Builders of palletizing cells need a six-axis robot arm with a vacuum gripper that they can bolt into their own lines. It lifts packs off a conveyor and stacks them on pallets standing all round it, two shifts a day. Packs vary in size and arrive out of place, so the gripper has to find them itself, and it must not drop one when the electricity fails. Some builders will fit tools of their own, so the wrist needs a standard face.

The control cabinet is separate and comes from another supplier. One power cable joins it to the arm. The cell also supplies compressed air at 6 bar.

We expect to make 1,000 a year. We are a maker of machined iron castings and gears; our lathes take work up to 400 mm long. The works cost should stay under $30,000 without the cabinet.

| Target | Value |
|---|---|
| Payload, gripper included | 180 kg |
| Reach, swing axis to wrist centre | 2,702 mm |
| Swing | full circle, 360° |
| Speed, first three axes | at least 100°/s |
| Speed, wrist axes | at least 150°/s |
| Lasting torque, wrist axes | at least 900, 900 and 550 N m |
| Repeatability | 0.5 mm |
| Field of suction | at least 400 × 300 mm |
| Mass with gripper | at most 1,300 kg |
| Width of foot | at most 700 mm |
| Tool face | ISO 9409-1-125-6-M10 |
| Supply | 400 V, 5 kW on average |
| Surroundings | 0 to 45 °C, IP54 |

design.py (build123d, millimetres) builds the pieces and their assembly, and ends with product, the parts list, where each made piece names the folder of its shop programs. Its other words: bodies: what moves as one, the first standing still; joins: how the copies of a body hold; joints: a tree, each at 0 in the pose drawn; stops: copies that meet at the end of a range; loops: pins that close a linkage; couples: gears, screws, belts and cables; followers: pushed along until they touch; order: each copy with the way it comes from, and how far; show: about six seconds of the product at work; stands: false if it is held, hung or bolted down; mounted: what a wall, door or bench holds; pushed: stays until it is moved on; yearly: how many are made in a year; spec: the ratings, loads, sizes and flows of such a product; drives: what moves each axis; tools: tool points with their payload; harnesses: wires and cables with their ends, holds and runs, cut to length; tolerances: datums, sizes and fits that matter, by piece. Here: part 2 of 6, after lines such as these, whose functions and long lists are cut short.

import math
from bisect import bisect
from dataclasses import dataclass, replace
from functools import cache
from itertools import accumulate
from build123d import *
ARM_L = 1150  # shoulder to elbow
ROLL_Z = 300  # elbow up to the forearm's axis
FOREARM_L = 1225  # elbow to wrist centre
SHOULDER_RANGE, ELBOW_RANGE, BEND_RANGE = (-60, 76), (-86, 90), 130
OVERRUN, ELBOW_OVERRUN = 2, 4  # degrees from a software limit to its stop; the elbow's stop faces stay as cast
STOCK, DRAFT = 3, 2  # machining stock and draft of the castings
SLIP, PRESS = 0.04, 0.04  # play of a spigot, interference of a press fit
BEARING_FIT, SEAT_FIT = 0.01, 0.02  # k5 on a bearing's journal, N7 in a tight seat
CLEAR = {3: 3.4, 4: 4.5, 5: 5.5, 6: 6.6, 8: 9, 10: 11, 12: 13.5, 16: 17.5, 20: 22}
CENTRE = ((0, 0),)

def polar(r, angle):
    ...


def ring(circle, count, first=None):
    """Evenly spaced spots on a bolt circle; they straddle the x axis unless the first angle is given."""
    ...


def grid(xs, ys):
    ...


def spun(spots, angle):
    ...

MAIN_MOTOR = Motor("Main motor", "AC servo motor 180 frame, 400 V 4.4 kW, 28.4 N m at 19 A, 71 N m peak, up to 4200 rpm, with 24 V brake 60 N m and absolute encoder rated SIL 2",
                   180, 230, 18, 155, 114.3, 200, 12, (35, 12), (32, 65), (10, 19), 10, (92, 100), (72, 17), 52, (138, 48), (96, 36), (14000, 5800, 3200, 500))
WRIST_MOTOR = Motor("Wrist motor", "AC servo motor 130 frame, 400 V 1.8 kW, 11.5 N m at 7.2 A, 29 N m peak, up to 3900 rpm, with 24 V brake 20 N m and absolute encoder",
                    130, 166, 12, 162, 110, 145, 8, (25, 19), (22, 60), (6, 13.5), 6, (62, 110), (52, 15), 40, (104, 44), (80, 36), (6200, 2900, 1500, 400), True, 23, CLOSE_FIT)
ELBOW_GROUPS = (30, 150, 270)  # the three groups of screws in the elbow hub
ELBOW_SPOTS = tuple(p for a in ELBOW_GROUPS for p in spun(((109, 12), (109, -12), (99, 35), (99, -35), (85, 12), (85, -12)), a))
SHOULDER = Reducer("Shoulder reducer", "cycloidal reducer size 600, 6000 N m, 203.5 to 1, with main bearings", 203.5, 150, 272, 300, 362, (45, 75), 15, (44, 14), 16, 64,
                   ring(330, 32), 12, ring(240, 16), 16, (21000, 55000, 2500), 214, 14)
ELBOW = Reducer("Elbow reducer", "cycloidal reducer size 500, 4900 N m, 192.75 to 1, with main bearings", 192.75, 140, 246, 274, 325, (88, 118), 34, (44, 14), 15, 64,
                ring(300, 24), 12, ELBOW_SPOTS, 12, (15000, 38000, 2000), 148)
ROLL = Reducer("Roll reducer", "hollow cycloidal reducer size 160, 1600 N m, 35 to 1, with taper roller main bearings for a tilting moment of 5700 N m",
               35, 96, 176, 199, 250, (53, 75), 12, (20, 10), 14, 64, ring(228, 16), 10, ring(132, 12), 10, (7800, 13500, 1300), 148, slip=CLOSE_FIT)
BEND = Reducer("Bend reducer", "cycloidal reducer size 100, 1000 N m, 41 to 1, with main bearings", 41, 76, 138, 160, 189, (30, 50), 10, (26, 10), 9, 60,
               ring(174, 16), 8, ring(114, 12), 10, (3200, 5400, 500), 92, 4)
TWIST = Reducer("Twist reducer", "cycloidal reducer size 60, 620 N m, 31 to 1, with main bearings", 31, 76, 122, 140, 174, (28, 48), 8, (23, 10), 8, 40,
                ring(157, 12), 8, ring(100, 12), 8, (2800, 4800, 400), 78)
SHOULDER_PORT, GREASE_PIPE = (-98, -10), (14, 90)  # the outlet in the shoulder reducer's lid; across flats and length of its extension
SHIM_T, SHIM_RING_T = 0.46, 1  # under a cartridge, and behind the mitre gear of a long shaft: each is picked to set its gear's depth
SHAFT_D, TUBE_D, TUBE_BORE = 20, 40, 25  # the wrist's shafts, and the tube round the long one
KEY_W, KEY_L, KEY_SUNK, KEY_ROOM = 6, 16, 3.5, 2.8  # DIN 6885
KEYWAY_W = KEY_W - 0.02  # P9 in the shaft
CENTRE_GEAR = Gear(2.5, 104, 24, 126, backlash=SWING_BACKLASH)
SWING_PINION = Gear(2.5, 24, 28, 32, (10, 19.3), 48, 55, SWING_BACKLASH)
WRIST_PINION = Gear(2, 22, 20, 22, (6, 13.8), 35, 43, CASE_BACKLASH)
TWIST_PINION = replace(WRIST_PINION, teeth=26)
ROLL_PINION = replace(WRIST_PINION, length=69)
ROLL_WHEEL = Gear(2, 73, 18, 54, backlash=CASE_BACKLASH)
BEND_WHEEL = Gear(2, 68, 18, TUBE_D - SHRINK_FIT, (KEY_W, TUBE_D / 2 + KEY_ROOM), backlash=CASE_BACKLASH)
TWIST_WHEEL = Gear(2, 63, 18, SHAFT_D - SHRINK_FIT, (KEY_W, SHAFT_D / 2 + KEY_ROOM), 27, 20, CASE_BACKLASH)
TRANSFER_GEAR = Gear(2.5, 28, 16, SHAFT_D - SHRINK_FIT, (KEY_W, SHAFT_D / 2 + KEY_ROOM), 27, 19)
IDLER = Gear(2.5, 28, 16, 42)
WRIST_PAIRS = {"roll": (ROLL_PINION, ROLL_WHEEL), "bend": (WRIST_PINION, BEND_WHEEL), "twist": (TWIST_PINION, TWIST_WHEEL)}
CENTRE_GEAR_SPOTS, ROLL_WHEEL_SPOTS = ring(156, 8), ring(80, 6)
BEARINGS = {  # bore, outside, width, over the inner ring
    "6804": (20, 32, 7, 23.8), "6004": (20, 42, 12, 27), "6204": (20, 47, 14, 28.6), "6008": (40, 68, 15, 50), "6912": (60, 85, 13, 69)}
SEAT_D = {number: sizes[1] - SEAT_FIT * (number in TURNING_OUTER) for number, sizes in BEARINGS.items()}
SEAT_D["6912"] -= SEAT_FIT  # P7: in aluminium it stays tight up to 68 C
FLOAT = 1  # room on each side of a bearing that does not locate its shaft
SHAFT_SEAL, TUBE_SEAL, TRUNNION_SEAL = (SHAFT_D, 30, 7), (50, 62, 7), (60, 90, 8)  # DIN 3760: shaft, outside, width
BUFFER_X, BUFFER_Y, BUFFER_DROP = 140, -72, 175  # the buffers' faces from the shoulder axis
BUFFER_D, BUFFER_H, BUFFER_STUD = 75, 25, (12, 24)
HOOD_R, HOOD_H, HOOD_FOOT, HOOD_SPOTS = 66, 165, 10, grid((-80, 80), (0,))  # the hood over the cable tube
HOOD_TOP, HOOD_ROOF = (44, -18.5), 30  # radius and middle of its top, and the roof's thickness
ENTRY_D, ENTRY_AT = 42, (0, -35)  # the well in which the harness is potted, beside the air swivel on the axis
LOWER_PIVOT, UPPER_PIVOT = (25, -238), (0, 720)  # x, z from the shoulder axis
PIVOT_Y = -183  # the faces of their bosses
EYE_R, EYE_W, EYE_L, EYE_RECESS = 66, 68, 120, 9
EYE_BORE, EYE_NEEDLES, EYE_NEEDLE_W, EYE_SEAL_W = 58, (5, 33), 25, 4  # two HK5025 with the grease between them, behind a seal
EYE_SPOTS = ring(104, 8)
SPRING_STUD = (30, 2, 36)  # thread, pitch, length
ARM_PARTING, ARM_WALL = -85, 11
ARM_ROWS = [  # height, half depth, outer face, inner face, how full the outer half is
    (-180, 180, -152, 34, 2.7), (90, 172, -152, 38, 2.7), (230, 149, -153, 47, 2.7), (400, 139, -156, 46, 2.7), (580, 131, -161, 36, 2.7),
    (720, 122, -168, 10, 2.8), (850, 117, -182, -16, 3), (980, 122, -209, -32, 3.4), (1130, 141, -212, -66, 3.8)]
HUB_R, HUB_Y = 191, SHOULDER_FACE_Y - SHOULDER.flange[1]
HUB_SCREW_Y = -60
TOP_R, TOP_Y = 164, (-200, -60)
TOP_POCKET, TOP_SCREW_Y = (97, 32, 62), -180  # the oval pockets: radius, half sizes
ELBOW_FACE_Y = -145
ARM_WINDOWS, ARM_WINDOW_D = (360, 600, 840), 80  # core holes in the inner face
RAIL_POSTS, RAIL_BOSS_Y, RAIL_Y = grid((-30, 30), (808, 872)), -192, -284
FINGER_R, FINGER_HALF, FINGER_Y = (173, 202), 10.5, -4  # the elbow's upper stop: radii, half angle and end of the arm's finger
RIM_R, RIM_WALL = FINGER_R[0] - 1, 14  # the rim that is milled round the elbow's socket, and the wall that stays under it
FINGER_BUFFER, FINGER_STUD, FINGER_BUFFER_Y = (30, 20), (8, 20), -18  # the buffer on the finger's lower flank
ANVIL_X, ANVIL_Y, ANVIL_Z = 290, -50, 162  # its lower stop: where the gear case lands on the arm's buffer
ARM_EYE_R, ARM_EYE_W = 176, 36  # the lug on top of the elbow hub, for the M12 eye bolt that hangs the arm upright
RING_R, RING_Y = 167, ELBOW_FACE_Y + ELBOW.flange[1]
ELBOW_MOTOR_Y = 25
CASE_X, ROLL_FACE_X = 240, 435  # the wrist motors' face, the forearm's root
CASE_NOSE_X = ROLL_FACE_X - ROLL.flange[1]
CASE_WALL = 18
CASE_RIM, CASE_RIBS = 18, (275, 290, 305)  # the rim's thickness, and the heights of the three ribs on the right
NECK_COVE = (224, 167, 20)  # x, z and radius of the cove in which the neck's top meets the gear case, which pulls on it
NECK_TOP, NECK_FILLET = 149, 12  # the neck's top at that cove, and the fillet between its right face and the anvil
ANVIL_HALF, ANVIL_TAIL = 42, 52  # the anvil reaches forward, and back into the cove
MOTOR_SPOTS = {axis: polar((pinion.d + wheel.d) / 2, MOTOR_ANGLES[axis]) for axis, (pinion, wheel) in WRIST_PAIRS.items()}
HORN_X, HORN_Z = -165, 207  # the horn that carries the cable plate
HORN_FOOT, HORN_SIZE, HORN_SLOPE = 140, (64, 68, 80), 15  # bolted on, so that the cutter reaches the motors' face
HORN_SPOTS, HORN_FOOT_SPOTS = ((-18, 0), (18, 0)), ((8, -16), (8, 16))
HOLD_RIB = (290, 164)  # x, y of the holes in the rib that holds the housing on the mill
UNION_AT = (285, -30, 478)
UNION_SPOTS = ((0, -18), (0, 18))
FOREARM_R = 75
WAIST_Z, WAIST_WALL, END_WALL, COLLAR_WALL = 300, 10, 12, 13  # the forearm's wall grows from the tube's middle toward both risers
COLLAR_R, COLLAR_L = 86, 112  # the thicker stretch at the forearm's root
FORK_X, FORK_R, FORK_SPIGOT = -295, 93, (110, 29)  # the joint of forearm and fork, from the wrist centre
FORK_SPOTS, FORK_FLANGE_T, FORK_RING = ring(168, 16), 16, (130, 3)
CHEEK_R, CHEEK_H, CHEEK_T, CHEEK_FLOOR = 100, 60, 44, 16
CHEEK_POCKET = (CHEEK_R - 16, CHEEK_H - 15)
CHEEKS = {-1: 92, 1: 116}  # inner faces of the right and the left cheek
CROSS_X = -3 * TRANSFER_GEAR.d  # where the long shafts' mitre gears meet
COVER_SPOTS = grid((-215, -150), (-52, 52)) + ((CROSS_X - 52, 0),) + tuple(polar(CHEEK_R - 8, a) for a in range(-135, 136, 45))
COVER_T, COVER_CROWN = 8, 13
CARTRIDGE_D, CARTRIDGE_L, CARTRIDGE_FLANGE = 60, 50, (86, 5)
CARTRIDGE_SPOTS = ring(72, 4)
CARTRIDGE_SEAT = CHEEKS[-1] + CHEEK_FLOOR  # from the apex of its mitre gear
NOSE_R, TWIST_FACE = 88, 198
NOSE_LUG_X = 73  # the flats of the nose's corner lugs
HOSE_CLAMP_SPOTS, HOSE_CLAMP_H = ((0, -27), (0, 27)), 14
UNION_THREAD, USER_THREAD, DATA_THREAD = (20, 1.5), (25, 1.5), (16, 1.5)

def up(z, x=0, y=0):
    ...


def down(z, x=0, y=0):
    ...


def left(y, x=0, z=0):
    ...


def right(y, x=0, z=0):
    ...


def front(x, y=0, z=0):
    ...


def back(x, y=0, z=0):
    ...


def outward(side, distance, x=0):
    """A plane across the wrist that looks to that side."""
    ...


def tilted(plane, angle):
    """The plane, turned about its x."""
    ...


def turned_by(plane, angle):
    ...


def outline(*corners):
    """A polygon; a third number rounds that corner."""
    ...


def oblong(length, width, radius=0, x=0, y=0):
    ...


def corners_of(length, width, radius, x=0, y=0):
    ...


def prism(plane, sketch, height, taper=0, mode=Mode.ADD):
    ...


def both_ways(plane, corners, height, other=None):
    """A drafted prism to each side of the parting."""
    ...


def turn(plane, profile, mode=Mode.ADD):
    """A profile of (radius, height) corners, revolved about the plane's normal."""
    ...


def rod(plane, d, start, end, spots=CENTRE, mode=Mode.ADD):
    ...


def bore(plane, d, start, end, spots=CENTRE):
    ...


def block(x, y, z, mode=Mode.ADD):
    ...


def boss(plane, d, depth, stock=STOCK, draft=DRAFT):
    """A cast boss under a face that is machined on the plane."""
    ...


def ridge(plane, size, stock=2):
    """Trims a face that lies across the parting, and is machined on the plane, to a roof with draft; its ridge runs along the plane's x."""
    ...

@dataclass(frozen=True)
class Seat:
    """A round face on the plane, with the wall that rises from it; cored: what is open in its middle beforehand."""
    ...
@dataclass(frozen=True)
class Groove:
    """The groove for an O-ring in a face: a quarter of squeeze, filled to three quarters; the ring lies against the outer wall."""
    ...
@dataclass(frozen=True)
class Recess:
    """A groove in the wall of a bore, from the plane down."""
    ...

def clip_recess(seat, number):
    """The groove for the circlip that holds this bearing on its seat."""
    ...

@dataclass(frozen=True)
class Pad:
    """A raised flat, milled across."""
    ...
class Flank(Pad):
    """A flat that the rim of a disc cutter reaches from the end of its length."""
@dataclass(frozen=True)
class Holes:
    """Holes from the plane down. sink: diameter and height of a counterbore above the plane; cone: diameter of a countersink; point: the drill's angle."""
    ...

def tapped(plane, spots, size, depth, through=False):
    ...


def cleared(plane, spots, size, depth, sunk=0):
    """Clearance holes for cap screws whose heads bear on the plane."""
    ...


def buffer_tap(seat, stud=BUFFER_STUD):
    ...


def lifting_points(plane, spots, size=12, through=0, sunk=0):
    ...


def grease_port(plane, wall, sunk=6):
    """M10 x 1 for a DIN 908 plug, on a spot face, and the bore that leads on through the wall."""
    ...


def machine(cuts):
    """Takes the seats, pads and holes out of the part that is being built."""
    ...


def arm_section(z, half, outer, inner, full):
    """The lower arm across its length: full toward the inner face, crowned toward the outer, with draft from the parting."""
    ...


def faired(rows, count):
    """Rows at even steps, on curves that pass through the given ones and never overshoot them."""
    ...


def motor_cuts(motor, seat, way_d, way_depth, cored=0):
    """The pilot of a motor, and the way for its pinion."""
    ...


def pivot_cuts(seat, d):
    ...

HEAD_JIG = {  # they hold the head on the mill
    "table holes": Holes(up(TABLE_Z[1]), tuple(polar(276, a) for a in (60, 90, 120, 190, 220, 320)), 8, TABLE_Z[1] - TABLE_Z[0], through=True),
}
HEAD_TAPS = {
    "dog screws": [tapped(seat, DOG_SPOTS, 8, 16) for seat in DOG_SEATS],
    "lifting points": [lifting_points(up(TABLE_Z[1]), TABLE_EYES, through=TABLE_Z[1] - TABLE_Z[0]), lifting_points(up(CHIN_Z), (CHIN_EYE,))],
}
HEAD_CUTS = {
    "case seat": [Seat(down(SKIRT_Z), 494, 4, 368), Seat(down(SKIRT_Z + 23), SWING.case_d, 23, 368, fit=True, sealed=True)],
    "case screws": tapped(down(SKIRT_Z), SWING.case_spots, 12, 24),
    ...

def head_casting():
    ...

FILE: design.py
def make_turning_head():
    with BuildPart() as head:
        add(head_casting())
        machine(HEAD_JIG | HEAD_CUTS | HEAD_TAPS)
    return head.part


HOOD_CUTS = {
    "foot": Pad(down(0), 190, 2 * HOOD_R + 8),
    "top": Pad(up(HOOD_H, 0, HOOD_TOP[1]), 2 * HOOD_TOP[0] + 8, 2 * HOOD_TOP[0] + 8),
    "foot screws": cleared(up(HOOD_FOOT), HOOD_SPOTS, 8, HOOD_FOOT, 3),
    "air swivel": Holes(up(HOOD_H), CENTRE, UNION_THREAD[0], HOOD_ROOF, UNION_THREAD[1], through=True),
    "well": Holes(up(HOOD_H), (ENTRY_AT,), ENTRY_D, HOOD_ROOF + 3, through=True, cone=ENTRY_D + 3),
}


@cache
def hood_room(reach=20):
    with BuildPart() as room:
        turn(up(0), [(0, -reach), (HOOD_R - 8, -reach), (HOOD_R - 7, -2), (HOOD_R - 9.5, HOOD_H - HOOD_ROOF, 3), (0, HOOD_H - HOOD_ROOF)])
    return room.part


@cache
def hood_casting():
    """It shuts the cable tube off from above, and holds the harness high, so that the swing twists a long stretch of it."""
    (r, y), shoulder = HOOD_TOP, HOOD_H - HOOD_ROOF + 9
    with BuildPart() as hood:
        turn(up(0), [(0, -2), (HOOD_R, -2), (HOOD_R - 2.8, shoulder), (0, shoulder)])
        turn(up(0, 0, y), [(0, shoulder), (r + 0.5, shoulder), (r, HOOD_H + 2), (0, HOOD_H + 2)])
        prism(up(-2), oblong(184, 26, 12), HOOD_FOOT + 4, DRAFT)
        add(hood_room(), mode=Mode.SUBTRACT)
    return hood.part


def make_cable_hood():
    with BuildPart() as hood:
        add(hood_casting())
        machine(HOOD_CUTS)
    return hood.part


# ================================================================ lower arm
UPPER_PIVOT_SEAT = right(PIVOT_Y, *UPPER_PIVOT)
CORE_CAP = (85, 24)
CORE_CAP_SEATS = [left(y - CORE_CAP[1], 0, z) for y, z in zip((48, 39, -6), ARM_WINDOWS)]
HOLD_X, HOLD_Y, HOLD_Z = (-27, 27), (-151, -154.5, -161, -179.5), (0, *ARM_WINDOWS)  # where their plugs lie flush
ELBOW_BUFFER_ROOT = ANVIL_Z - BUFFER_H - ARM_PARTING * math.tan(math.radians(DRAFT))  # x of its boss at the parting
ELBOW_BUFFER_SEAT = Plane(Pos(ELBOW_BUFFER_ROOT, ARM_PARTING, ARM_L - ANVIL_X) * Rot(0, 0, DRAFT) * front(0, ANVIL_Y - ARM_PARTING).location)
FINGER_SEAT = Plane(tilted(Plane(Pos(0, TOP_Y[1], ARM_L) * Rot(0, FINGER_HALF, 0) * down(0).location), 1.2).location
                    * Pos(sum(FINGER_R) / 2 / math.cos(math.radians(FINGER_HALF)), TOP_Y[1] - FINGER_BUFFER_Y))
ARM_EYE_SEAT = turned_by(up(ARM_L + ARM_EYE_R, 0, ARM_PARTING), 90)
ARM_EYE = {"lifting point": lifting_points(ARM_EYE_SEAT, CENTRE)}
ELBOW_PORT = turned_by(right(TOP_Y[0] + 1, -78, ARM_L - 45), -60)  # its y points to the elbow's axis
ELBOW_WAY_L, ELBOW_WAY_SLOPE, ELBOW_WAY_PAD = 41, 45, 16  # the grease way from that plug, and the cast flat on which its drill starts
ELBOW_WAY = tilted(ELBOW_PORT.offset(-19), ELBOW_WAY_SLOPE - 180).offset(ELBOW_WAY_L)
ARM_JIG = {  # the hold-down holes hold the arm on the mill, and are plugged afterwards
    "hold-down holes": Holes(right(-184), grid(HOLD_X, HOLD_Z), 8, 56, through=True),
    "buffer studs": [buffer_tap(ELBOW_BUFFER_SEAT), buffer_tap(FINGER_SEAT, FINGER_STUD)],
    "grease way": Holes(ELBOW_WAY, CENTRE, 8, ELBOW_WAY_L),  # from the elbow's plug to the room inside the carrier's O-ring
}
ARM_CUTS = {
    "case seat": [Seat(left(HUB_Y), 384, 12, 288), Seat(left(HUB_Y - 26), SHOULDER.case_d, 26, 290, fit=True, sealed=True)],
    "elbow rim": Seat(left(TOP_Y[1], 0, ARM_L), 2 * RIM_R, 32, 272),
    "room for the case": Seat(left(TOP_Y[1] - 54, 0, ARM_L), ELBOW.case_d + 6, 54, 270),
    "carrier seat": Seat(left(ELBOW_FACE_Y, 0, ARM_L), ELBOW.carrier_d, 8, 120, fit=True),
    "core holes": [Seat(seat.offset(-12), CORE_CAP[0], CORE_CAP[1] + 14, ARM_WINDOW_D - 6) for seat in CORE_CAP_SEATS],
    "case screws": cleared(right(HUB_SCREW_Y), SHOULDER.case_spots, 12, HUB_Y - HUB_SCREW_Y, 95),
    "carrier screws": cleared(right(TOP_SCREW_Y, 0, ARM_L), ELBOW_SPOTS, 12, ELBOW_FACE_Y - TOP_SCREW_Y, 21),
    "pivot": pivot_cuts(UPPER_PIVOT_SEAT, 140),
    "rail pads": [Seat(right(RAIL_BOSS_Y, *spot), 44, 4) for spot in RAIL_POSTS],
    "rail studs": tapped(right(RAIL_BOSS_Y), RAIL_POSTS, 12, 20),
    "elbow grease": grease_port(ELBOW_PORT, 24, 2),
    "way for the grease pipe": Seat(right(-108, *SHOULDER_PORT), 20, 42),
    "lifting lug": Flank(ARM_EYE_SEAT, ARM_EYE_W + 4, ARM_EYE_W + 44),
}


@cache
def arm_room():
    """The hollow of the lower arm, with the core holes that lead out through its inner face."""
    rows = [(z, half - ARM_WALL, max(outer, TOP_Y[0]) + ARM_WALL, inner - ARM_WALL, full) for z, half, outer, inner, full in faired(ARM_ROWS, 40) if 90 < z < 1085]
    with BuildPart() as room:
        loft([arm_section(*row) for row in rows])
        bore(left(0), 2 * HUB_R - 12, -200, 100)
        bore(left(0, 0, ARM_L), 2 * TOP_R - 20, -220, 100)
        turn(left(TOP_Y[1] - RIM_WALL, 0, ARM_L), [(0, 0), (RIM_R + 6, 0, 20), (RIM_R + 66, 60), (0, 60)], Mode.SUBTRACT)  # the inner wall runs on under the milled rim to the hub
        turn(UPPER_PIVOT_SEAT, [(0, 0), (50, 0), (44, -64, 8), (0, -64)], Mode.SUBTRACT)
        for spot in RAIL_POSTS:
            turn(right(RAIL_BOSS_Y, *spot), [(0, 0), (19, 0), (15, -36, 5), (0, -36)], Mode.SUBTRACT)
        for z in ARM_WINDOWS:
            turn(left(ARM_PARTING, 0, z), [(0, 0), (ARM_WINDOW_D / 2 + 3, 0), (ARM_WINDOW_D / 2 - 3, 190), (0, 190)])
    return room.part


@cache
def arm_body():
    _, half, outer, inner, full = ARM_ROWS[0]
    dome = [(-half * math.sqrt(1 - f * f), half * f, ARM_PARTING + (outer - ARM_PARTING) * f ** 0.7, ARM_PARTING + (inner - ARM_PARTING) * f, full)
            for f in (0.3, 0.45, 0.6, 0.75, 0.87, 0.95, 0.99, 1)]
    with BuildPart() as arm:
        loft([arm_section(*row) for row in faired(dome + ARM_ROWS[1:], 36)])
        turn(left(0), [(0, -116), (HUB_R - 3, -116, 22), (HUB_R, ARM_PARTING), (HUB_R - 4, HUB_Y + STOCK), (0, HUB_Y + STOCK)])
        turn(left(0, 0, ARM_L), [(0, TOP_Y[0] - 4), (TOP_R - 22, TOP_Y[0] - 4, 30), (TOP_R - 10, -118, 30), (TOP_R - 0.4, -98, 8), (TOP_R, ARM_PARTING),
                                 (TOP_R - 1, TOP_Y[1] + STOCK), (0, TOP_Y[1] + STOCK)])
        turn(right(TOP_Y[0], 0, ARM_L), [(0, 0), (140, 0, 40), (180, 24), (0, 24)], Mode.SUBTRACT)  # the flat outer face, with its chin
        prism(right(ARM_PARTING - 2, 0, ARM_L), oblong(30, 30, 6, 20 - TOP_R), 62, DRAFT)  # pad for the zero mark
        both_ways(right(ARM_PARTING, 0, ARM_L), corners_of(ARM_EYE_W, 40, 2, 0, ARM_EYE_R - 18), ARM_EYE_W / 2)
        turn(UPPER_PIVOT_SEAT, [(0, STOCK), (62, STOCK), (64, -10, 12), (84, -38), (0, -38)])
        for spot in RAIL_POSTS:
            boss(right(RAIL_BOSS_Y, *spot), 34, 70)
        for side, angle in ((-1, SHOULDER_RANGE[0] - OVERRUN), (1, SHOULDER_RANGE[1] + OVERRUN)):  # lugs that land flat on the buffers
            lug = spun(((side * 40, -BUFFER_DROP), (side * (BUFFER_X + 34), -BUFFER_DROP, 4), (side * (BUFFER_X + 34), 40 - BUFFER_DROP, 4), (side * 150, -80)), angle)
            both_ways(right(ARM_PARTING), lug, 23, 49)
        inner, outer = FINGER_R
        finger = [polar(r / math.cos(math.radians(FINGER_HALF)), side * FINGER_HALF) for r, side in ((inner, -1), (outer, -1), (outer, 1), (inner, 1))]
        both_ways(right(ARM_PARTING, 0, ARM_L), ((140, -56), (outer + 2, -40, 4), (outer + 2, 40, 4), (140, 56)), 22, TOP_Y[1] + STOCK - ARM_PARTING)
        prism(left(TOP_Y[1], 0, ARM_L), outline(*finger), FINGER_Y - TOP_Y[1], 1.2)
        both_ways(right(ARM_PARTING, 0, ARM_L - ANVIL_X), ((96, -48), (ELBOW_BUFFER_ROOT, -44, 4), (ELBOW_BUFFER_ROOT, 44, 4), (96, 48)), 8, 74)
        prism(left(ARM_PARTING, -117, 200), oblong(44, 70, 8), 135, 1.2)  # pad for the shoulder's zero mark
        reach, across, along = TOP_POCKET
        for angle in ELBOW_GROUPS:
            with BuildSketch(turned_by(right(TOP_Y[0] - 1, 0, ARM_L), angle)):
                with Locations((reach, 0)):
                    Ellipse(across + 2, along + 2)
            with BuildSketch(turned_by(right(TOP_SCREW_Y - 3, 0, ARM_L), angle)):
                with Locations((reach, 0)):
                    Ellipse(across - 2, along - 2)
            loft(mode=Mode.SUBTRACT)
    return arm.part


@cache
def arm_sockets():
    """The rooms of the two reducers. A rib stands in the elbow's, with its top square to the grease way."""
    half = ELBOW_WAY_PAD / 2
    u, v = polar(40, 180 + ELBOW_WAY_SLOPE - 2 * DRAFT)
    with BuildPart() as elbow:
        turn(left(0, 0, ARM_L), [(0, -10), (136, -10), (138, TOP_Y[1] + STOCK), (136, -116, 30), (130, ELBOW_FACE_Y + 8, 3), (120, ELBOW_FACE_Y + 8), (119, ELBOW_FACE_Y + STOCK),
                                 (66, ELBOW_FACE_Y + STOCK), (60, -180, 10), (0, -180)])
        prism(Plane(ELBOW_WAY.location * front(-half).location), outline((half, 0), (-half, 0), (u - half, v), (half, v - 20)), ELBOW_WAY_PAD, mode=Mode.SUBTRACT)
    return [turn(left(0), [(0, 80), (146, 80), (147, HUB_Y - 22), (149, HUB_Y - 28), (149, -44, 30), (140, -102, 24), (60, -130, 60), (0, -130)], Mode.PRIVATE), elbow.part]


@cache
def arm_casting():
    with BuildPart() as arm:
        add(arm_body())
        for room in (*arm_sockets(), arm_room()):
            add(room, mode=Mode.SUBTRACT)
    return arm.part


def make_lower_arm():
    with BuildPart() as arm:
        add(arm_casting())
        machine(ARM_JIG | ARM_CUTS | ARM_EYE)
    return arm.part


# ================================================================ elbow housing
ELBOW_MOTOR_SEAT = turned_by(left(ELBOW_MOTOR_Y), 180)
WRIST_MOTOR_SEATS = {axis: turned_by(back(CASE_X, y, ROLL_Z + z), socket) for (axis, (y, z)), socket in zip(MOTOR_SPOTS.items(), (-90, 180, 0))}
CASE_PORTS = ((right(-142, 308, 218), 68), (right(-141, 322, 358), 44))  # the gear case's inlet and outlet, and their walls
HORN_SEAT = up(HORN_FOOT, HORN_X + HORN_SIZE[0] / 2)
UNION_SEAT = up(UNION_AT[2], *UNION_AT[:2])
ELBOW_JIG = {"hold-down holes": Holes(front(HOLD_RIB[0] + 10, HOLD_RIB[1], ROLL_Z), grid((0,), (-90, -30, 30, 90)), 8, 20, through=True)}
ELBOW_CUTS = {
    "case seat": [Seat(right(RING_Y), 340, 4, 262), Seat(right(ELBOW_FACE_Y + ELBOW.length + 2), ELBOW.case_d, 24, 262, fit=True, sealed=True)],
    "case screws": tapped(right(RING_Y), ELBOW.case_spots, 12, 26),
    "elbow motor face": Seat(ELBOW_MOTOR_SEAT, 238, 4, 70),
    "elbow motor seat": Seat(ELBOW_MOTOR_SEAT.offset(-5), MAIN_MOTOR.pilot_d, 5, 70, fit=True),
    "elbow motor screws": tapped(ELBOW_MOTOR_SEAT, ring(MAIN_MOTOR.circle, 4), 12, 15),
    "nose": [Seat(front(CASE_NOSE_X, 0, ROLL_Z), 280, 6, 186), Seat(front(CASE_NOSE_X - 30, 0, ROLL_Z), ROLL.case_d, 30, 186, fit=True, sealed=True, close=True)],
    "nose screws": tapped(front(CASE_NOSE_X, 0, ROLL_Z), ROLL.case_spots, 10, 15),
    "bearing seat": Seat(front(CASE_X + CASE_WALL - 12, 0, ROLL_Z), SEAT_D["6004"], 12, fit=True),
    "room for the shaft's end": Seat(front(CASE_X + CASE_WALL - 15, 0, ROLL_Z), 36, 3),
    "wrist motor face": Pad(back(CASE_X, 0, 327), 320, 306, 6),
    "wrist motor seats": [cut for seat in WRIST_MOTOR_SEATS.values() for cut in motor_cuts(WRIST_MOTOR, seat, TWIST_PINION.tip_d + 4, CASE_WALL + 2)],
    "wrist motor screws": [tapped(seat, ring(WRIST_MOTOR.circle, 4), 8, 10) for seat in WRIST_MOTOR_SEATS.values()],
    "horn pad": Pad(turned_by(HORN_SEAT, 90), 80, HORN_SIZE[0] + 4, 5),
    "horn screws": tapped(HORN_SEAT, HORN_FOOT_SPOTS, 8, 17),
    "union pad": Pad(UNION_SEAT, 50, 100, 5),
    "union screws": tapped(UNION_SEAT, UNION_SPOTS, 6, 12),
    "lifting points": [lifting_points(UNION_SEAT, CENTRE), lifting_points(HORN_SEAT, ((-14, 0),))],  # for two eye bolts, before bracket and horn go on
    "grease": [cut for seat, wall in CASE_PORTS for cut in grease_port(seat, wall, 4)],
    "elbow grease": grease_port(left(ELBOW_MOTOR_Y, 0, -103), ELBOW_MOTOR_Y + 3, 0),  # the inlet
}


@cache
def gear_case():
    """The gear case behind the forearm: square at the motors, round at the nose."""
    rear, nose = CASE_X - 5.5, CASE_NOSE_X + 5.5
    rows = [(rear - 1, 151, 176, 474, 34, 84), (275, 151, 170, 473, 50, 92), (320, 142, 164, 454, 95, 112), (nose + 1, 129, 170, 430, 120, 120)]
    with BuildPart() as case:
        loft([front(x) * outline((-half, low + 4, under), (0, low), (half, low + 4, under), (half, high - 4, over), (0, high), (-half, high - 4, over))
              for x, half, low, high, under, over in rows])
        with BuildPart():  # the rim round the motors' face
            prism(front(rear - 1), outline((-156, 182, 34), (0, 178), (156, 182, 34), (156, 472, 78), (0, 476), (-156, 472, 78)), 40)
            prism(up(100), outline((rear - 2, -160), (CASE_X + CASE_RIM, -160), (CASE_X + CASE_RIM + 4, 0), (CASE_X + CASE_RIM, 160), (rear - 2, 160)), 400, mode=Mode.INTERSECT)
        for z in CASE_RIBS:
            prism(right(-120, CASE_NOSE_X - 22, z), oblong(40, 8, 3), 20, DRAFT)
        prism(up(100), outline((rear, 0), (rear + 3.5, -160), (nose - 3.5, -160), (nose, 0), (nose - 3.5, 160), (rear + 3.5, 160)), 400, mode=Mode.INTERSECT)
        x, _, z = UNION_AT
        both_ways(right(0), ((x - 22, 440), (x + 22, 440), (x + 17, z + 4, 4), (x - 17, z + 4, 4)), 62, 12)
        both_ways(right(0, ANVIL_X, ANVIL_Z), ((-ANVIL_TAIL, 0), (ANVIL_HALF, 0, 4), (ANVIL_HALF, 30), (-ANVIL_TAIL, 30)), 90, 8)
        for seat, _ in CASE_PORTS:
            boss(seat, 32, 40, 2, 6)
    return case.part


@cache
def gear_room(reach=10):
    """The room of the three spur pairs, open through the nose."""
    with BuildPart() as room:
        with BuildSketch(front(CASE_X + CASE_WALL, 0, ROLL_Z + 16)):
            Circle(128)
        with BuildSketch(front(CASE_NOSE_X - 28, 0, ROLL_Z + 4)):
            Circle(118)
        loft()
        for axis, (pinion, _) in WRIST_PAIRS.items():
            rod(front(CASE_X + CASE_WALL, 0, ROLL_Z), pinion.tip_d + 16, 0, pinion.length + 9, (MOTOR_SPOTS[axis],))
        turn(front(CASE_NOSE_X, 0, ROLL_Z), [(0, -34), (96.5, -34), (96.5, reach), (0, reach + 4)])
    return room.part


@cache
def elbow_frame():
    """The ring on the elbow reducer, the neck up to the gear case, and the shelf for the horn."""
    neck = ((-20, -150, 60), (130, -120, 120), (352, 150, 60), (352, 215), (CASE_X - 3, 215), (CASE_X - 3, NECK_TOP, NECK_COVE[2]), (40, 156, 30))
    shelf = ((-140, 70), (HORN_X, 122, 10), (HORN_X, HORN_FOOT + 4), (-80, HORN_FOOT + 4))
    with BuildPart() as frame:
        with BuildPart(mode=Mode.PRIVATE) as beam:
            prism(left(0), outline(*[(x, -z, *r) for x, z, *r in neck]), 92, DRAFT)
            fillet(beam.edges().group_by(Axis.Y)[-1], 8)
        add(beam.part)
        turn(left(0), [(0, ELBOW_MOTOR_Y + STOCK), (124, ELBOW_MOTOR_Y + STOCK), (136, 110), (0, 110)], Mode.SUBTRACT)
        prism(up(-200), outline((-60, 14), (150, 110), (-60, 110)), 400, mode=Mode.SUBTRACT)  # the neck runs out toward the rear
        prism(right(110), outline((168, 6, 12), (272, 120, 10), (107, 130, 10), (150, 80, 60)), 88, 3, Mode.SUBTRACT)
        turn(left(0), [(0, RING_Y - STOCK), (RING_R - 2, RING_Y - STOCK), (RING_R, 0), (RING_R - 1, ELBOW_MOTOR_Y + STOCK, 8), (0, ELBOW_MOTOR_Y + STOCK)])
        both_ways(right(0), shelf, 26, 34)
        face = -FINGER_BUFFER[1]
        lug = ((RING_R - 10, face), (FINGER_R[1] + 1, face, 3), (FINGER_R[1] - 10, face - 40, 8), (RING_R - 36, face - 68))  # it meets the buffer on the lower arm's finger
        both_ways(right(0), spun(lug, -ELBOW_RANGE[1] - ELBOW_OVERRUN - FINGER_HALF), 26, 25)
        turn(left(0), [(0, -40), (134.5, -40), (133, -2), (38, -2), (38, 0), (39, 30), (0, 30)], Mode.SUBTRACT)
    return frame.part


@cache
def neck_root():
    """The fillet between the neck's right face and the anvil under the gear case; it runs out into the cove."""
    with BuildPart(mode=Mode.PRIVATE) as web:
        block((ANVIL_X - 90, ANVIL_X + 60), (0, 4), (ANVIL_Z - 30, ANVIL_Z + 40))
    rear = -ANVIL_TAIL - 10
    with BuildPart() as root:
        add(web.part)
        prism(right(0, ANVIL_X, ANVIL_Z), outline((rear, 0, 4), (ANVIL_HALF, 0, 4), (ANVIL_HALF, 10, 4), (rear, 10, 4)), 2 * NECK_FILLET, DRAFT)
        fillet(root.faces().filter_by(Plane.XZ).sort_by(Axis.Y)[1].inner_wires().edges(), NECK_FILLET)
        add(web.part, mode=Mode.SUBTRACT)
    return root.part


@cache
def elbow_casting():
    x, z, r = NECK_COVE
    with BuildPart() as housing:
        add(elbow_frame())
        add(gear_case())
        add(neck_root())
        turn(left(0, x, z), [(0, -160), (r + 4, -160), (r, 0), (r + 4, 160), (0, 160)], Mode.SUBTRACT)  # the cove widens from the parting, for draft
        prism(left(90, HOLD_RIB[0], ROLL_Z), oblong(20, 220, 6), HOLD_RIB[1] - 78, DRAFT)
        add(gear_room(), mode=Mode.SUBTRACT)
    return housing.part


def make_elbow_housing():
    with BuildPart() as housing:
        add(elbow_casting())
        machine(ELBOW_JIG | ELBOW_CUTS)
    return housing.part


# ================================================================ forearm, built along z from its root
TUBE_L = FOREARM_L + FORK_X - ROLL_FACE_X
SPIGOT_END = TUBE_L + FORK_SPIGOT[1]
FEED_PAD = (54, 36)  # on the raw casting's flange
MITRE_X = FOREARM_L + CROSS_X  # from the elbow
SMALL_MITRE, LARGE_MITRE = (2.5, 22, 11, 20, 38, 36), (3, 32, 14, 40, 62, 50)  # module, teeth, face, front and back from the apex, hub
TUBE_BEARING_W = BEARINGS["6008"][2]
TIP_BEARING_Z = MITRE_X - LARGE_MITRE[4] - SHIM_RING_T - TUBE_BEARING_W - ROLL_FACE_X
ROOT_SEAL_Z, TIP_SEAL_Z = 28, TIP_BEARING_Z - 1 - TUBE_SEAL[2]  # the backs of the two seals that keep the forearm's hollow dry


@dataclass(frozen=True)
class Spigot:
    """A round spigot that stands on the plane, and the face round it out to the given diameter."""
    plane: Plane
    d: float
    height: float
    face_d: float

    def tools(self):
        r, h = self.d / 2, self.height
        return [turn(self.plane, [(r, 0), (self.face_d / 2, 0), (self.face_d / 2, h), (r - 0.5, h), (r, h - 0.5)], Mode.PRIVATE)]


FOREARM_JIG = {"drain": Holes(right(-COLLAR_R, 0, 64), CENTRE, 10, COLLAR_WALL + 2, 1, through=True)}  # underneath: it shows a seal that leaks

FOREARM_CUTS = {
    "root": [Seat(down(-5), 200, 8, 50), Seat(down(0), ROLL.carrier_d, 5, 50, fit=True, close=True),
             Seat(down(TUBE_BEARING_W + 2 * FLOAT), SEAT_D["6008"], TUBE_BEARING_W + 2 * FLOAT, 50, fit=True)],
    "root screws": tapped(down(0), ROLL.carrier_spots, 10, 19),
    "tip": [Seat(up(SPIGOT_END), 126, 7, 50), Spigot(up(TUBE_L), FORK_SPIGOT[0] - SLIP, FORK_SPIGOT[1], 2 * FORK_R + 6),
            Seat(up(TIP_BEARING_Z), SEAT_D["6008"], SPIGOT_END - TIP_BEARING_Z, 50, fit=True)],
    "seal seats": [Seat(down(ROOT_SEAL_Z), TUBE_SEAL[1], ROOT_SEAL_Z - TUBE_BEARING_W - 2 * FLOAT, 50, fit=True), Seat(up(TIP_SEAL_Z), TUBE_SEAL[1], TIP_BEARING_Z - TIP_SEAL_Z, 50, fit=True)],
    "circlip groove": clip_recess(up(TIP_BEARING_Z), "6008"),
    "flange back": Seat(down(TUBE_L - FORK_FLANGE_T), 2 * FORK_R + 6, 12, 152, behind=True),
    "flange screws": cleared(up(TUBE_L), FORK_SPOTS, 8, FORK_FLANGE_T),
}


@cache
def forearm_body():
    neck = TUBE_L - FORK_FLANGE_T
    with BuildPart() as body:
        turn(up(0), [(0, -12), (96, -12), (96, 22, 8), (COLLAR_R, 40, 30), (COLLAR_R, COLLAR_L, 12), (FOREARM_R + 2, COLLAR_L + 20, 20), (FOREARM_R - 2, neck - 12, 5),
                     (FORK_R, neck - 2), (FORK_R, TUBE_L + 2), (58, TUBE_L + 18), (58, SPIGOT_END + 6), (0, SPIGOT_END + 6)])
        with BuildPart():  # the riser feeds the flange through this pad, which is milled away with the spigot's stock
            prism(front(FORK_SPIGOT[0] / 2 - 10, 0, TUBE_L + 8), oblong(*FEED_PAD, 4), FORK_R, DRAFT)
            rod(up(TUBE_L), 2 * FORK_R, -FORK_FLANGE_T, FORK_SPIGOT[1], mode=Mode.INTERSECT)
        ridge(turned_by(down(-5), 90), 196)
        ridge(turned_by(up(SPIGOT_END), 90), 120)
    return body.part


@cache
def forearm_room(reach=15):
    collar, ends = COLLAR_R - COLLAR_WALL, FOREARM_R - END_WALL
    with BuildPart() as room:
        turn(up(0), [(0, -reach - 2), (28, -reach), (28, ROOT_SEAL_Z + 6, 2), (collar, ROOT_SEAL_Z + 9, 16), (collar, COLLAR_L - 2, 12), (ends + 2, COLLAR_L + 16, 20),
                     (FOREARM_R - WAIST_WALL, WAIST_Z), (ends - 2, TUBE_L - 22, 16), (28, TUBE_L - 12, 6), (28, SPIGOT_END + reach), (0, SPIGOT_END + reach + 2)])
    return room.part


def make_forearm():
    with BuildPart() as forearm:
        add(forearm_body())
        add(forearm_room(), mode=Mode.SUBTRACT)
        machine(FOREARM_CUTS | FOREARM_JIG)
    return forearm.part


# ================================================================ wrist fork
def cheek_floor(side, x=0):
    return outward(side, CHEEKS[side] + CHEEK_FLOOR, x)


def cartridge_cuts(seat, depth, sunk=4, cored=50):
    return [Seat(seat, CARTRIDGE_FLANGE[0] + 2, sunk, 48), Seat(seat.offset(-depth), CARTRIDGE_D, depth, cored, fit=True), tapped(seat, CARTRIDGE_SPOTS, 5, 9)]


IDLER_X = (-TRANSFER_GEAR.d, -2 * TRANSFER_GEAR.d)
# The wrist is one grease room. Grease goes in at the fork and the wrist housing, through the cartridges and reducers, and out at the covers and the tool flange
FORK_PORT = up(66, CROSS_X, 12)
TRUNNION_RING = Recess(cheek_floor(-1).offset(-6), CARTRIDGE_D, CARTRIDGE_D + 3, 2.8)  # for the O-ring round the cartridge that leaves the right cheek
FORK_JIG = {"grease": Holes(FORK_PORT, CENTRE, 10, 15, 1, through=True)}
FORK_CUTS = {
    "neck": [Seat(back(FORK_X), 2 * FORK_R + 6, 5, 100), Seat(back(FORK_X + FORK_SPIGOT[1] + 5), FORK_SPIGOT[0], FORK_SPIGOT[1] + 5, 100, fit=True)],
    "neck screws": tapped(back(FORK_X), FORK_SPOTS, 8, 16.5),
    "neck groove": Groove(back(FORK_X), *FORK_RING),
    "cover faces": [Pad(outward(side, y + CHEEK_T, -84), 384, 206) for side, y in CHEEKS.items()],
    "cover screws": [tapped(outward(side, y + CHEEK_T), COVER_SPOTS, 5, 11) for side, y in CHEEKS.items()],
    "cross bores": [cut for side in CHEEKS for cut in cartridge_cuts(cheek_floor(side, CROSS_X), CARTRIDGE_L + 4)],
    "trunnion bores": [cut for side in CHEEKS for cut in cartridge_cuts(cheek_floor(side), CHEEK_FLOOR + 5, cored=0)],
    "trunnion groove": TRUNNION_RING,
    "idler seats": [Holes(cheek_floor(side), grid(IDLER_X, (0,)), SHAFT_D, CHEEK_FLOOR + 2, sink=(28, 4), reamed=True) for side in CHEEKS],
    "carrier face": Flank(right(CHEEKS[1], 14), 176, 2 * CHEEK_R + 4),
    "carrier screws": cleared(cheek_floor(1).offset(-4), BEND.carrier_spots, 10, CHEEK_FLOOR - 4, 8),
}


def keyhole(radius, half):
    """A cheek's outline: round at the bend axis, with a tail back to the cross shafts."""
    with BuildSketch() as sketch:
        Circle(radius)
        with Locations((CROSS_X / 2, 0)):
            SlotCenterToCenter(-CROSS_X, 2 * half)
        fillet([v for v in sketch.vertices() if CROSS_X + 1 < v.X < -1 and abs(v.Y) > 1], 30)
    return sketch.sketch


@cache
def fork_room(reach=10):
    """The chamber of the mitre gears, open to the neck and to both cheeks."""
    with BuildPart() as room:
        turn(left(0, CROSS_X), [(0, -120), (26, -120), (26, -62), (53, -62, 14), (53, 86, 14), (26, 86), (26, 144), (0, 144)])
        turn(front(0), [(0, FORK_X - reach - 2), (52, FORK_X - reach), (52, FORK_X + 22), (54, FORK_X + 28), (54, CROSS_X - 40), (52, CROSS_X - 28), (52, CROSS_X - 12), (0, CROSS_X - 12)])
    return room.part


@cache
def fork_casting():
    middle = (CHEEKS[1] - CHEEKS[-1]) / 2
    with BuildPart() as fork:
        turn(front(FORK_X), [(0, -6), (FORK_R, -6), (FORK_R, 22, 6), (60, 36), (0, 36)])
        ridge(back(FORK_X), 2 * FORK_R + 4)
        loft([front(FORK_X + 20) * oblong(172, 172, 85), front(FORK_X + 45) * oblong(198, 144, 58, middle / 2), front(CROSS_X - 8) * oblong(226, 112, 14, middle)])
        rod(left(0, CROSS_X), 124, -CHEEKS[-1] - 8, CHEEKS[1] + 8)
        boss(FORK_PORT, 24, 14, 0)
        for side, y in CHEEKS.items():
            with BuildPart(mode=Mode.PRIVATE) as cheek:
                prism(outward(side, y - 1.5), keyhole(CHEEK_R, CHEEK_H), CHEEK_T + 1.5 + STOCK)
                fillet(cheek.edges().group_by(Axis((0, 0, 0), (0, side, 0)))[0], 8)
                prism(front(FORK_X), outline((0, -120), (side * (y + 2), -120), (side * (y - 1), 0), (side * (y + 2), 120), (0, 120)), 420, mode=Mode.SUBTRACT)
            add(cheek.part)
            prism(cheek_floor(side).offset(2), keyhole(*CHEEK_POCKET), CHEEK_T, mode=Mode.SUBTRACT)
        with BuildPart():
            rod(right(CHEEKS[1]), 142, -4, 5)
            ridge(right(CHEEKS[1]), 144)
        add(fork_room(), mode=Mode.SUBTRACT)
    return fork.part


def make_wrist_fork():
    with BuildPart() as fork:
        add(fork_casting())
        machine(FORK_CUTS | FORK_JIG)
    return fork.part


COVER_CLAMP_SEAT = turned_by(up(21, -190), -20)
COVER_CUTS = {
    "joint face": Pad(down(0, -84), 384, 206),
    "screws": Holes(up(COVER_T - 1), COVER_SPOTS, CLEAR[5], COVER_T - 1, through=True, sink=(13, COVER_CROWN), cone=11.2),
    "grease": Holes(up(COVER_T + 2, -125), CENTRE, 10, COVER_T + 2, 1, True, (18, 3)),
    "clamp pad": Seat(COVER_CLAMP_SEAT, 72, 4),
    "clamp screws": tapped(COVER_CLAMP_SEAT, HOSE_CLAMP_SPOTS, 6, 12),
}


@cache
def cover_casting():
    with BuildPart() as cover:
        loft([up(-2) * keyhole(CHEEK_R - 0.4, CHEEK_H - 0.4), up(COVER_T) * keyhole(CHEEK_R, CHEEK_H)])
        turn(up(0), [(0, COVER_T - 1), (CHEEK_R - 15, COVER_T - 1), (CHEEK_R - 19, COVER_CROWN, 4), (0, COVER_CROWN)])
        prism(COVER_CLAMP_SEAT.offset(-15), oblong(22, 68, 10), 17, 5)
        boss(up(COVER_T + 2, -125), 26, 4, 2)
        turn(up(0), [(0, -2), (CHEEK_R - 25, -2), (CHEEK_R - 29, 6, 3), (0, 6)], Mode.SUBTRACT)
        prism(up(-2), oblong(200, 80, 38, -152), 4, 5, Mode.SUBTRACT)
    return cover.part


def make_wrist_cover():
    with BuildPart() as cover:
        add(cover_casting())
        machine(COVER_CUTS)
    return cover.part


# ================================================================ wrist housing: the twist axis points to -z
BEND_SEAT_Y = CHEEKS[1] - BEND.flange[1]
NOSE_Z = TWIST.flange[1] - TWIST_FACE
TRUNNION_SEAL_SEAT = right(TRUNNION_SEAL[2] - NOSE_R)  # on the right a seal, a circlip and the bearing lie one behind the other
TRUNNION_DEPTH = 19
TRUNNION_SEAT = TRUNNION_SEAL_SEAT.offset(-TRUNNION_DEPTH)
WRIST_CUTS = {
    "bend seat": [Seat(left(BEND_SEAT_Y), 204, 24, 90), Seat(left(BEND_SEAT_Y - 31), BEND.case_d, 31, 90, fit=True, sealed=True)],
    "bend screws": tapped(left(BEND_SEAT_Y), BEND.case_spots, 8, 18),
    "bearing seat": [Seat(right(-NOSE_R), 130, 7, 66), Seat(TRUNNION_SEAL_SEAT, *TRUNNION_SEAL[1:], 66, fit=True), Seat(TRUNNION_SEAT, SEAT_D["6912"], TRUNNION_DEPTH, 66, fit=True)],
    "circlip groove": clip_recess(TRUNNION_SEAT, "6912"),
    "twist seat": [Seat(down(NOSE_Z), 214, 8, 128), Seat(down(NOSE_Z + 30), TWIST.case_d, 30, 48, fit=True, sealed=True)],
    "twist screws": tapped(down(NOSE_Z), TWIST.case_spots, 8, 18),
    "cartridge bore": cartridge_cuts(down(-CARTRIDGE_SEAT), 66, 12, 48),
    "grease": grease_port(front(73, -8), 21, 8) + grease_port(front(NOSE_R - 2, 0, NOSE_Z + 32), 44, 3),  # to the mitre gears and the bend reducer, and to the twist reducer
}


@cache
def wrist_body():
    with BuildPart() as body:
        turn(left(0), [(0, -NOSE_R - 5), (58, -NOSE_R - 5), (66, -50, 30), (82, 10, 30), (99, 34, 10), (99, BEND_SEAT_Y + 6), (0, BEND_SEAT_Y + 6)])
        ridge(turned_by(left(BEND_SEAT_Y), 90), 202)
        ridge(turned_by(right(-NOSE_R), 90), 124)
        turn(up(0), [(0, NOSE_Z - 8), (NOSE_R, NOSE_Z - 8), (NOSE_R, NOSE_Z + 44, 16), (56, -72, 30), (46, -20), (0, -20)])
        both_ways(front(0), ((-75, NOSE_Z - 9), (75, NOSE_Z - 9), (75, NOSE_Z + 34, 10), (58, NOSE_Z + 48, 10), (-58, NOSE_Z + 48, 10), (-75, NOSE_Z + 34, 10)), NOSE_LUG_X)  # corner lugs
        ridge(turned_by(down(NOSE_Z), 90), 180)
    return body.part


@cache
def wrist_room(reach=15):
    with BuildPart() as room:
        turn(left(0), [(0, -NOSE_R - reach - 2), (38, -NOSE_R - reach), (38, -54), (51, -46, 10), (58, 22, 8), (47, 24), (47, BEND_SEAT_Y + reach), (0, BEND_SEAT_Y + reach + 2)])
        turn(up(0), [(0, 0), (26, 0), (26, NOSE_Z + 27), (66, NOSE_Z + 27, 3), (66, NOSE_Z - reach), (0, NOSE_Z - reach - 2)])
    return room.part


def make_wrist_housing():
    with BuildPart() as housing:
        add(wrist_body())
        add(wrist_room(), mode=Mode.SUBTRACT)
        machine(WRIST_CUTS)
    return housing.part


# ================================================================ balancer eye: the pin lies along z, the shank points to +x
NIPPLE_SEAT = right(3 - EYE_R, 0, (sum(EYE_NEEDLES) + EYE_NEEDLE_W) / 2)
EYE_CUTS = {
    "inner face": Seat(down(0), 2 * EYE_R + 4, 4, 46),
    "bore": [Seat(up(EYE_W), 2 * EYE_R + 4, 4, 46), Seat(up(EYE_W - EYE_RECESS), 76, EYE_RECESS, 46), Seat(up(-1), EYE_BORE - 1.5 * PRESS, EYE_W - EYE_RECESS + 1, 46, fit=True)],
    "cap screws": tapped(up(EYE_W), EYE_SPOTS, 6, 14),
    "shank face": Pad(front(EYE_L, 0, EYE_W / 2), 110, EYE_W + 8, 6),
    "stud": Holes(front(EYE_L, 0, EYE_W / 2), CENTRE, SPRING_STUD[0], SPRING_STUD[2] + 4, SPRING_STUD[1]),
    "grease": [Holes(NIPPLE_SEAT, CENTRE, 6, 8, 1, sink=(14, 4)), Holes(NIPPLE_SEAT, CENTRE, 5, EYE_R - EYE_BORE / 2)],
}


@cache
def eye_casting():
    half = EYE_W / 2
    shank = outline((40, -40), (84, -32, 8), (84, -48, 4), (EYE_L + 4, -48, 4), (EYE_L + 4, 48, 4), (84, 48, 4), (84, 32, 8), (40, 40))
    with BuildPart() as eye:
        turn(up(half), [(26, -half - STOCK), (EYE_R - 2, -half - STOCK), (EYE_R, 0), (EYE_R - 2, half + STOCK), (26, half + STOCK), (24.5, 0)])
        prism(up(half), shank, half - 1, DRAFT)
        prism(down(half), shank, half - 1, DRAFT)
    return eye.part


def make_balancer_eye():
    with BuildPart() as eye:
        add(eye_casting())
        machine(EYE_CUTS)
    return eye.part


# ================================================================ gears, shafts and other turned pieces
def tooth_half_angle(module, teeth, r, thinning):
    """Half the angle, in degrees, that an involute tooth of 20 degrees takes up at radius r."""
    involute = lambda a: math.tan(a) - a
    pitch_r, pressure = module * teeth / 2, math.radians(20)
    base_r = pitch_r * math.cos(pressure)
    return math.degrees((math.pi * module / 2 - thinning) / (2 * pitch_r) + involute(pressure) - involute(math.acos(min(base_r / r, 1))))


@cache
def teeth_outline(module, teeth, thinning):
    """The outline of a spur gear, with a tooth on +x; each flank is two arcs through points of the involute."""
    root, tip = module * (teeth / 2 - 1.25), module * (teeth / 2 + 1)
    start = max(root, module * teeth / 2 * math.cos(math.radians(20)))
    flank = [(r, tooth_half_angle(module, teeth, r, thinning)) for r in (start + share * (tip - start) for share in (0, 0.12, 0.3, 0.65, 1))]
    edges, step, foot = [], 360 / teeth, flank[0][1]
    for a in (k * step for k in range(teeth)):
        for side in (-1, 1):
            edges += [Edge.make_three_point_arc(*[polar(r, a + side * half) for r, half in arc]) for arc in (flank[:3], flank[2:])]
            if start > root:
                edges.append(Edge.make_line(polar(root, a + side * foot), polar(start, a + side * foot)))
        edges.append(Edge.make_three_point_arc(*[polar(tip, a + k * flank[-1][1]) for k in (-1, 0, 1)]))
        edges.append(Edge.make_three_point_arc(*[polar(root, a + b) for b in (foot, step / 2, step - foot)]))
    with BuildSketch() as sketch:
        make_face(edges)
    return sketch.sketch


def keyed_bore(d, key, start, end):
    bore(up(0), d, start, end)
    block((0, key[1]), (-key[0] / 2, key[0] / 2), (start, end), Mode.SUBTRACT)


def gear_profile(gear):
    """The outside of a gear's blank, from the toothed end."""
    rim = [(gear.tip_d / 2, 0), (gear.tip_d / 2, gear.width)]
    return rim + ([(gear.hub_d / 2, gear.width), (gear.hub_d / 2, gear.length - 0.5), (gear.hub_d / 2 - 0.5, gear.length)] if gear.hub_d else [])


def plain_bore(d, length):
    return [(d / 2 + 0.5, 0), (d / 2, 0.5), (d / 2, length - 0.5), (d / 2 + 0.5, length)]


def turned(outside, inside=None, cuts=None):
    """A turned piece between two profiles that both rise along z."""
    with BuildPart() as piece:
        turn(up(0), outside + (inside or [(0, outside[0][1]), (0, outside[-1][1])])[::-1])
        machine(cuts or {})
    return piece.part


def spur_gear(gear, inside=None, cuts=None):
    length = gear.length or gear.width
    with BuildPart() as wheel:
        prism(up(0), teeth_outline(gear.module, gear.teeth, gear.thinning), gear.width)
        if gear.hub_d:
            turn(up(0), [(0, gear.width), *gear_profile(gear)[2:], (0, length)])
        turn(up(0), [(0, 0), *(inside or plain_bore(gear.bore, length)), (0, length)], Mode.SUBTRACT)
        if gear.key:
            keyed_bore(gear.bore, gear.key, 0, length)
        machine(cuts or {})
    return wheel.part


CENTRE_GEAR_CUTS = {"screws": cleared(up(CENTRE_GEAR.width - 9), CENTRE_GEAR_SPOTS, 8, CENTRE_GEAR.width - 9)}
CENTRE_GEAR_BORE = [*plain_bore(CENTRE_GEAR.bore, CENTRE_GEAR.width - 9), (108, CENTRE_GEAR.width - 9), (112, CENTRE_GEAR.width)]
ROLL_WHEEL_CUTS = {"screws": cleared(up(ROLL_WHEEL.width - 7), ROLL_WHEEL_SPOTS, 6, ROLL_WHEEL.width - 7, 7)}
IDLER_LIP, IDLER_RACE = IDLER.width - BEARINGS["6204"][2], SEAT_D["6204"] / 2
IDLER_BORE = [(IDLER.bore / 2, 0), (IDLER.bore / 2, IDLER_LIP), (IDLER_RACE, IDLER_LIP), (IDLER_RACE, IDLER.width - 0.5), (IDLER_RACE + 0.5, IDLER.width)]


def make_centre_gear():
    return spur_gear(CENTRE_GEAR, CENTRE_GEAR_BORE, CENTRE_GEAR_CUTS)


def make_swing_pinion():
    return spur_gear(SWING_PINION)


def make_wrist_pinion():
    return spur_gear(WRIST_PINION)


def make_twist_pinion():
    return spur_gear(TWIST_PINION)


def make_roll_pinion():
    return spur_gear(ROLL_PINION)


RETAINERS = {MAIN_MOTOR: (44, 8), WRIST_MOTOR: (30, 5)}  # diameter and thickness of the disc that holds a pinion on its shaft; its screw is sunk flush


def retainer_profiles(motor):
    d, t = RETAINERS[motor]
    hole, cone = CLEAR[motor.end_screw] / 2, 1.12 * motor.end_screw
    return [(d / 2 - 0.5, 0), (d / 2, 0.5), (d / 2, t - 0.5), (d / 2 - 0.5, t)], [(hole, 0), (hole, t + hole - cone), (cone, t)]


def make_swing_pinion_retainer():
    return turned(*retainer_profiles(MAIN_MOTOR))


def make_wrist_pinion_retainer():
    return turned(*retainer_profiles(WRIST_MOTOR))


def make_roll_wheel():
    return spur_gear(ROLL_WHEEL, cuts=ROLL_WHEEL_CUTS)


def make_bend_wheel():
    return spur_gear(BEND_WHEEL)


def make_twist_wheel():
    return spur_gear(TWIST_WHEEL)


def make_transfer_gear():
    return spur_gear(TRANSFER_GEAR)


def make_idler_gear():
    return spur_gear(IDLER, IDLER_BORE)


@dataclass(frozen=True)
class Keyways:
    """Closed keyways on the +x side of a shaft along z; the plane touches its crown."""
    d: float
    heights: tuple

    @property
    def plane(self):
        return front(self.d / 2)

    def places(self):
        return [Plane((self.d / 2 - KEY_SUNK, 0, z), (0, 0, 1), (1, 0, 0)).location for z in self.heights]

    def tools(self):
        with BuildSketch() as slot:
            SlotOverall(KEY_L + 0.2, KEYWAY_W)
        return [prism(Plane(place), slot.sketch, KEY_SUNK + 1, mode=Mode.PRIVATE) for place in self.places()]


# The long shafts, along the forearm from the elbow
# Each is located both ways by one ball bearing close behind its mitre gear, and floats at the rear. The circlips at these two bearings
# are picked by thickness to leave no more than 0.03, and each gear's shim is picked with its shaft pushed forward.
TWIST_WHEEL_X, BEND_WHEEL_X = CASE_X + CASE_WALL + FLOAT + TWIST_WHEEL.length, CASE_X + 43  # the faces that look to each other
TWIST_SHAFT_X, BEND_TUBE_X = (CASE_X + 4, MITRE_X - SMALL_MITRE[3]), (BEND_WHEEL_X - 1, MITRE_X - LARGE_MITRE[3] - 2)
TWIST_SHAFT_L, BEND_TUBE_L = (b - a for a, b in (TWIST_SHAFT_X, BEND_TUBE_X))
CLIP_D, CLIP_T, CLIP_GROOVE = 19, 1.2, 1.3  # DIN 471 for a 20 shaft
TUBE_CLIP_D, TUBE_CLIP_T, TUBE_CLIP_GROOVE = 37.5, 1.75, 1.85  # DIN 471 for a 40 shaft

# The bend tube is longer than the lathe: its tail and its nose are turned and ground, and are pressed and pinned on a plain middle
# All three are measured from the tail's end. Each press fit holds 300 N m, against 90 at the peak.
TUBE_BODY, TUBE_SEAT, TUBE_RELIEF, TUBE_SHOULDER, TUBE_LAND = 41 / 2, (TUBE_D + BEARING_FIT) / 2, 39.6 / 2, 47 / 2, TUBE_SEAL[0] / 2  # radii
SLEEVE_R, SLEEVE_L, TUBE_PIN = 24, 40, (6, 10)
TUBE_ROOT, TUBE_TIP = (ROLL_FACE_X + x - BEND_TUBE_X[0] for x in (FLOAT, TIP_BEARING_Z))  # where the two bearings begin
MIDDLE_Z = (TUBE_ROOT + ROOT_SEAL_Z, TUBE_TIP - 46)  # the ends of the middle
THRUST_RING = (28, 2)  # bore and thickness: the middle presses it on the floor of the nose's sleeve, where it shuts the twist shaft's locating bearing in
THRUST_Z, THRUST_W = MIDDLE_Z[1] + THRUST_RING[1], BEARINGS["6804"][2]
TAIL_END, NOSE_START = MIDDLE_Z[0] + SLEEVE_L, THRUST_Z - SLEEVE_L
INNER_SEAL_Z = (MIDDLE_Z[0] - 1, THRUST_Z + THRUST_W + 3)  # the backs of the two seals on the twist shaft
NEEDLE_SEAT = (26 - 0.01, 18)  # HK2016
TUBE_GROOVES = [(TUBE_CLIP_D, z, TUBE_CLIP_GROOVE) for z in (BEND_WHEEL_X + BEND_WHEEL.width - BEND_TUBE_X[0], TUBE_ROOT - TUBE_CLIP_GROOVE)]  # ahead of the wheel and behind the rear bearing
RELIEF_Z = TUBE_GROOVES[0][1] + 1  # from here to its seat the rear bearing slides freely


def counterbore(d, mouth, floor, lead=0.5):
    """The corners of one step of a turned bore, from its mouth to its floor."""
    return [(d / 2 + lead, mouth), (d / 2, mouth + math.copysign(0.5, floor - mouth)), (d / 2, floor)]


def tube_pin(z, r):
    return Holes(front(r, 0, z), CENTRE, TUBE_PIN[0], r - TUBE_BORE / 2 + 1, through=True, reamed=True)
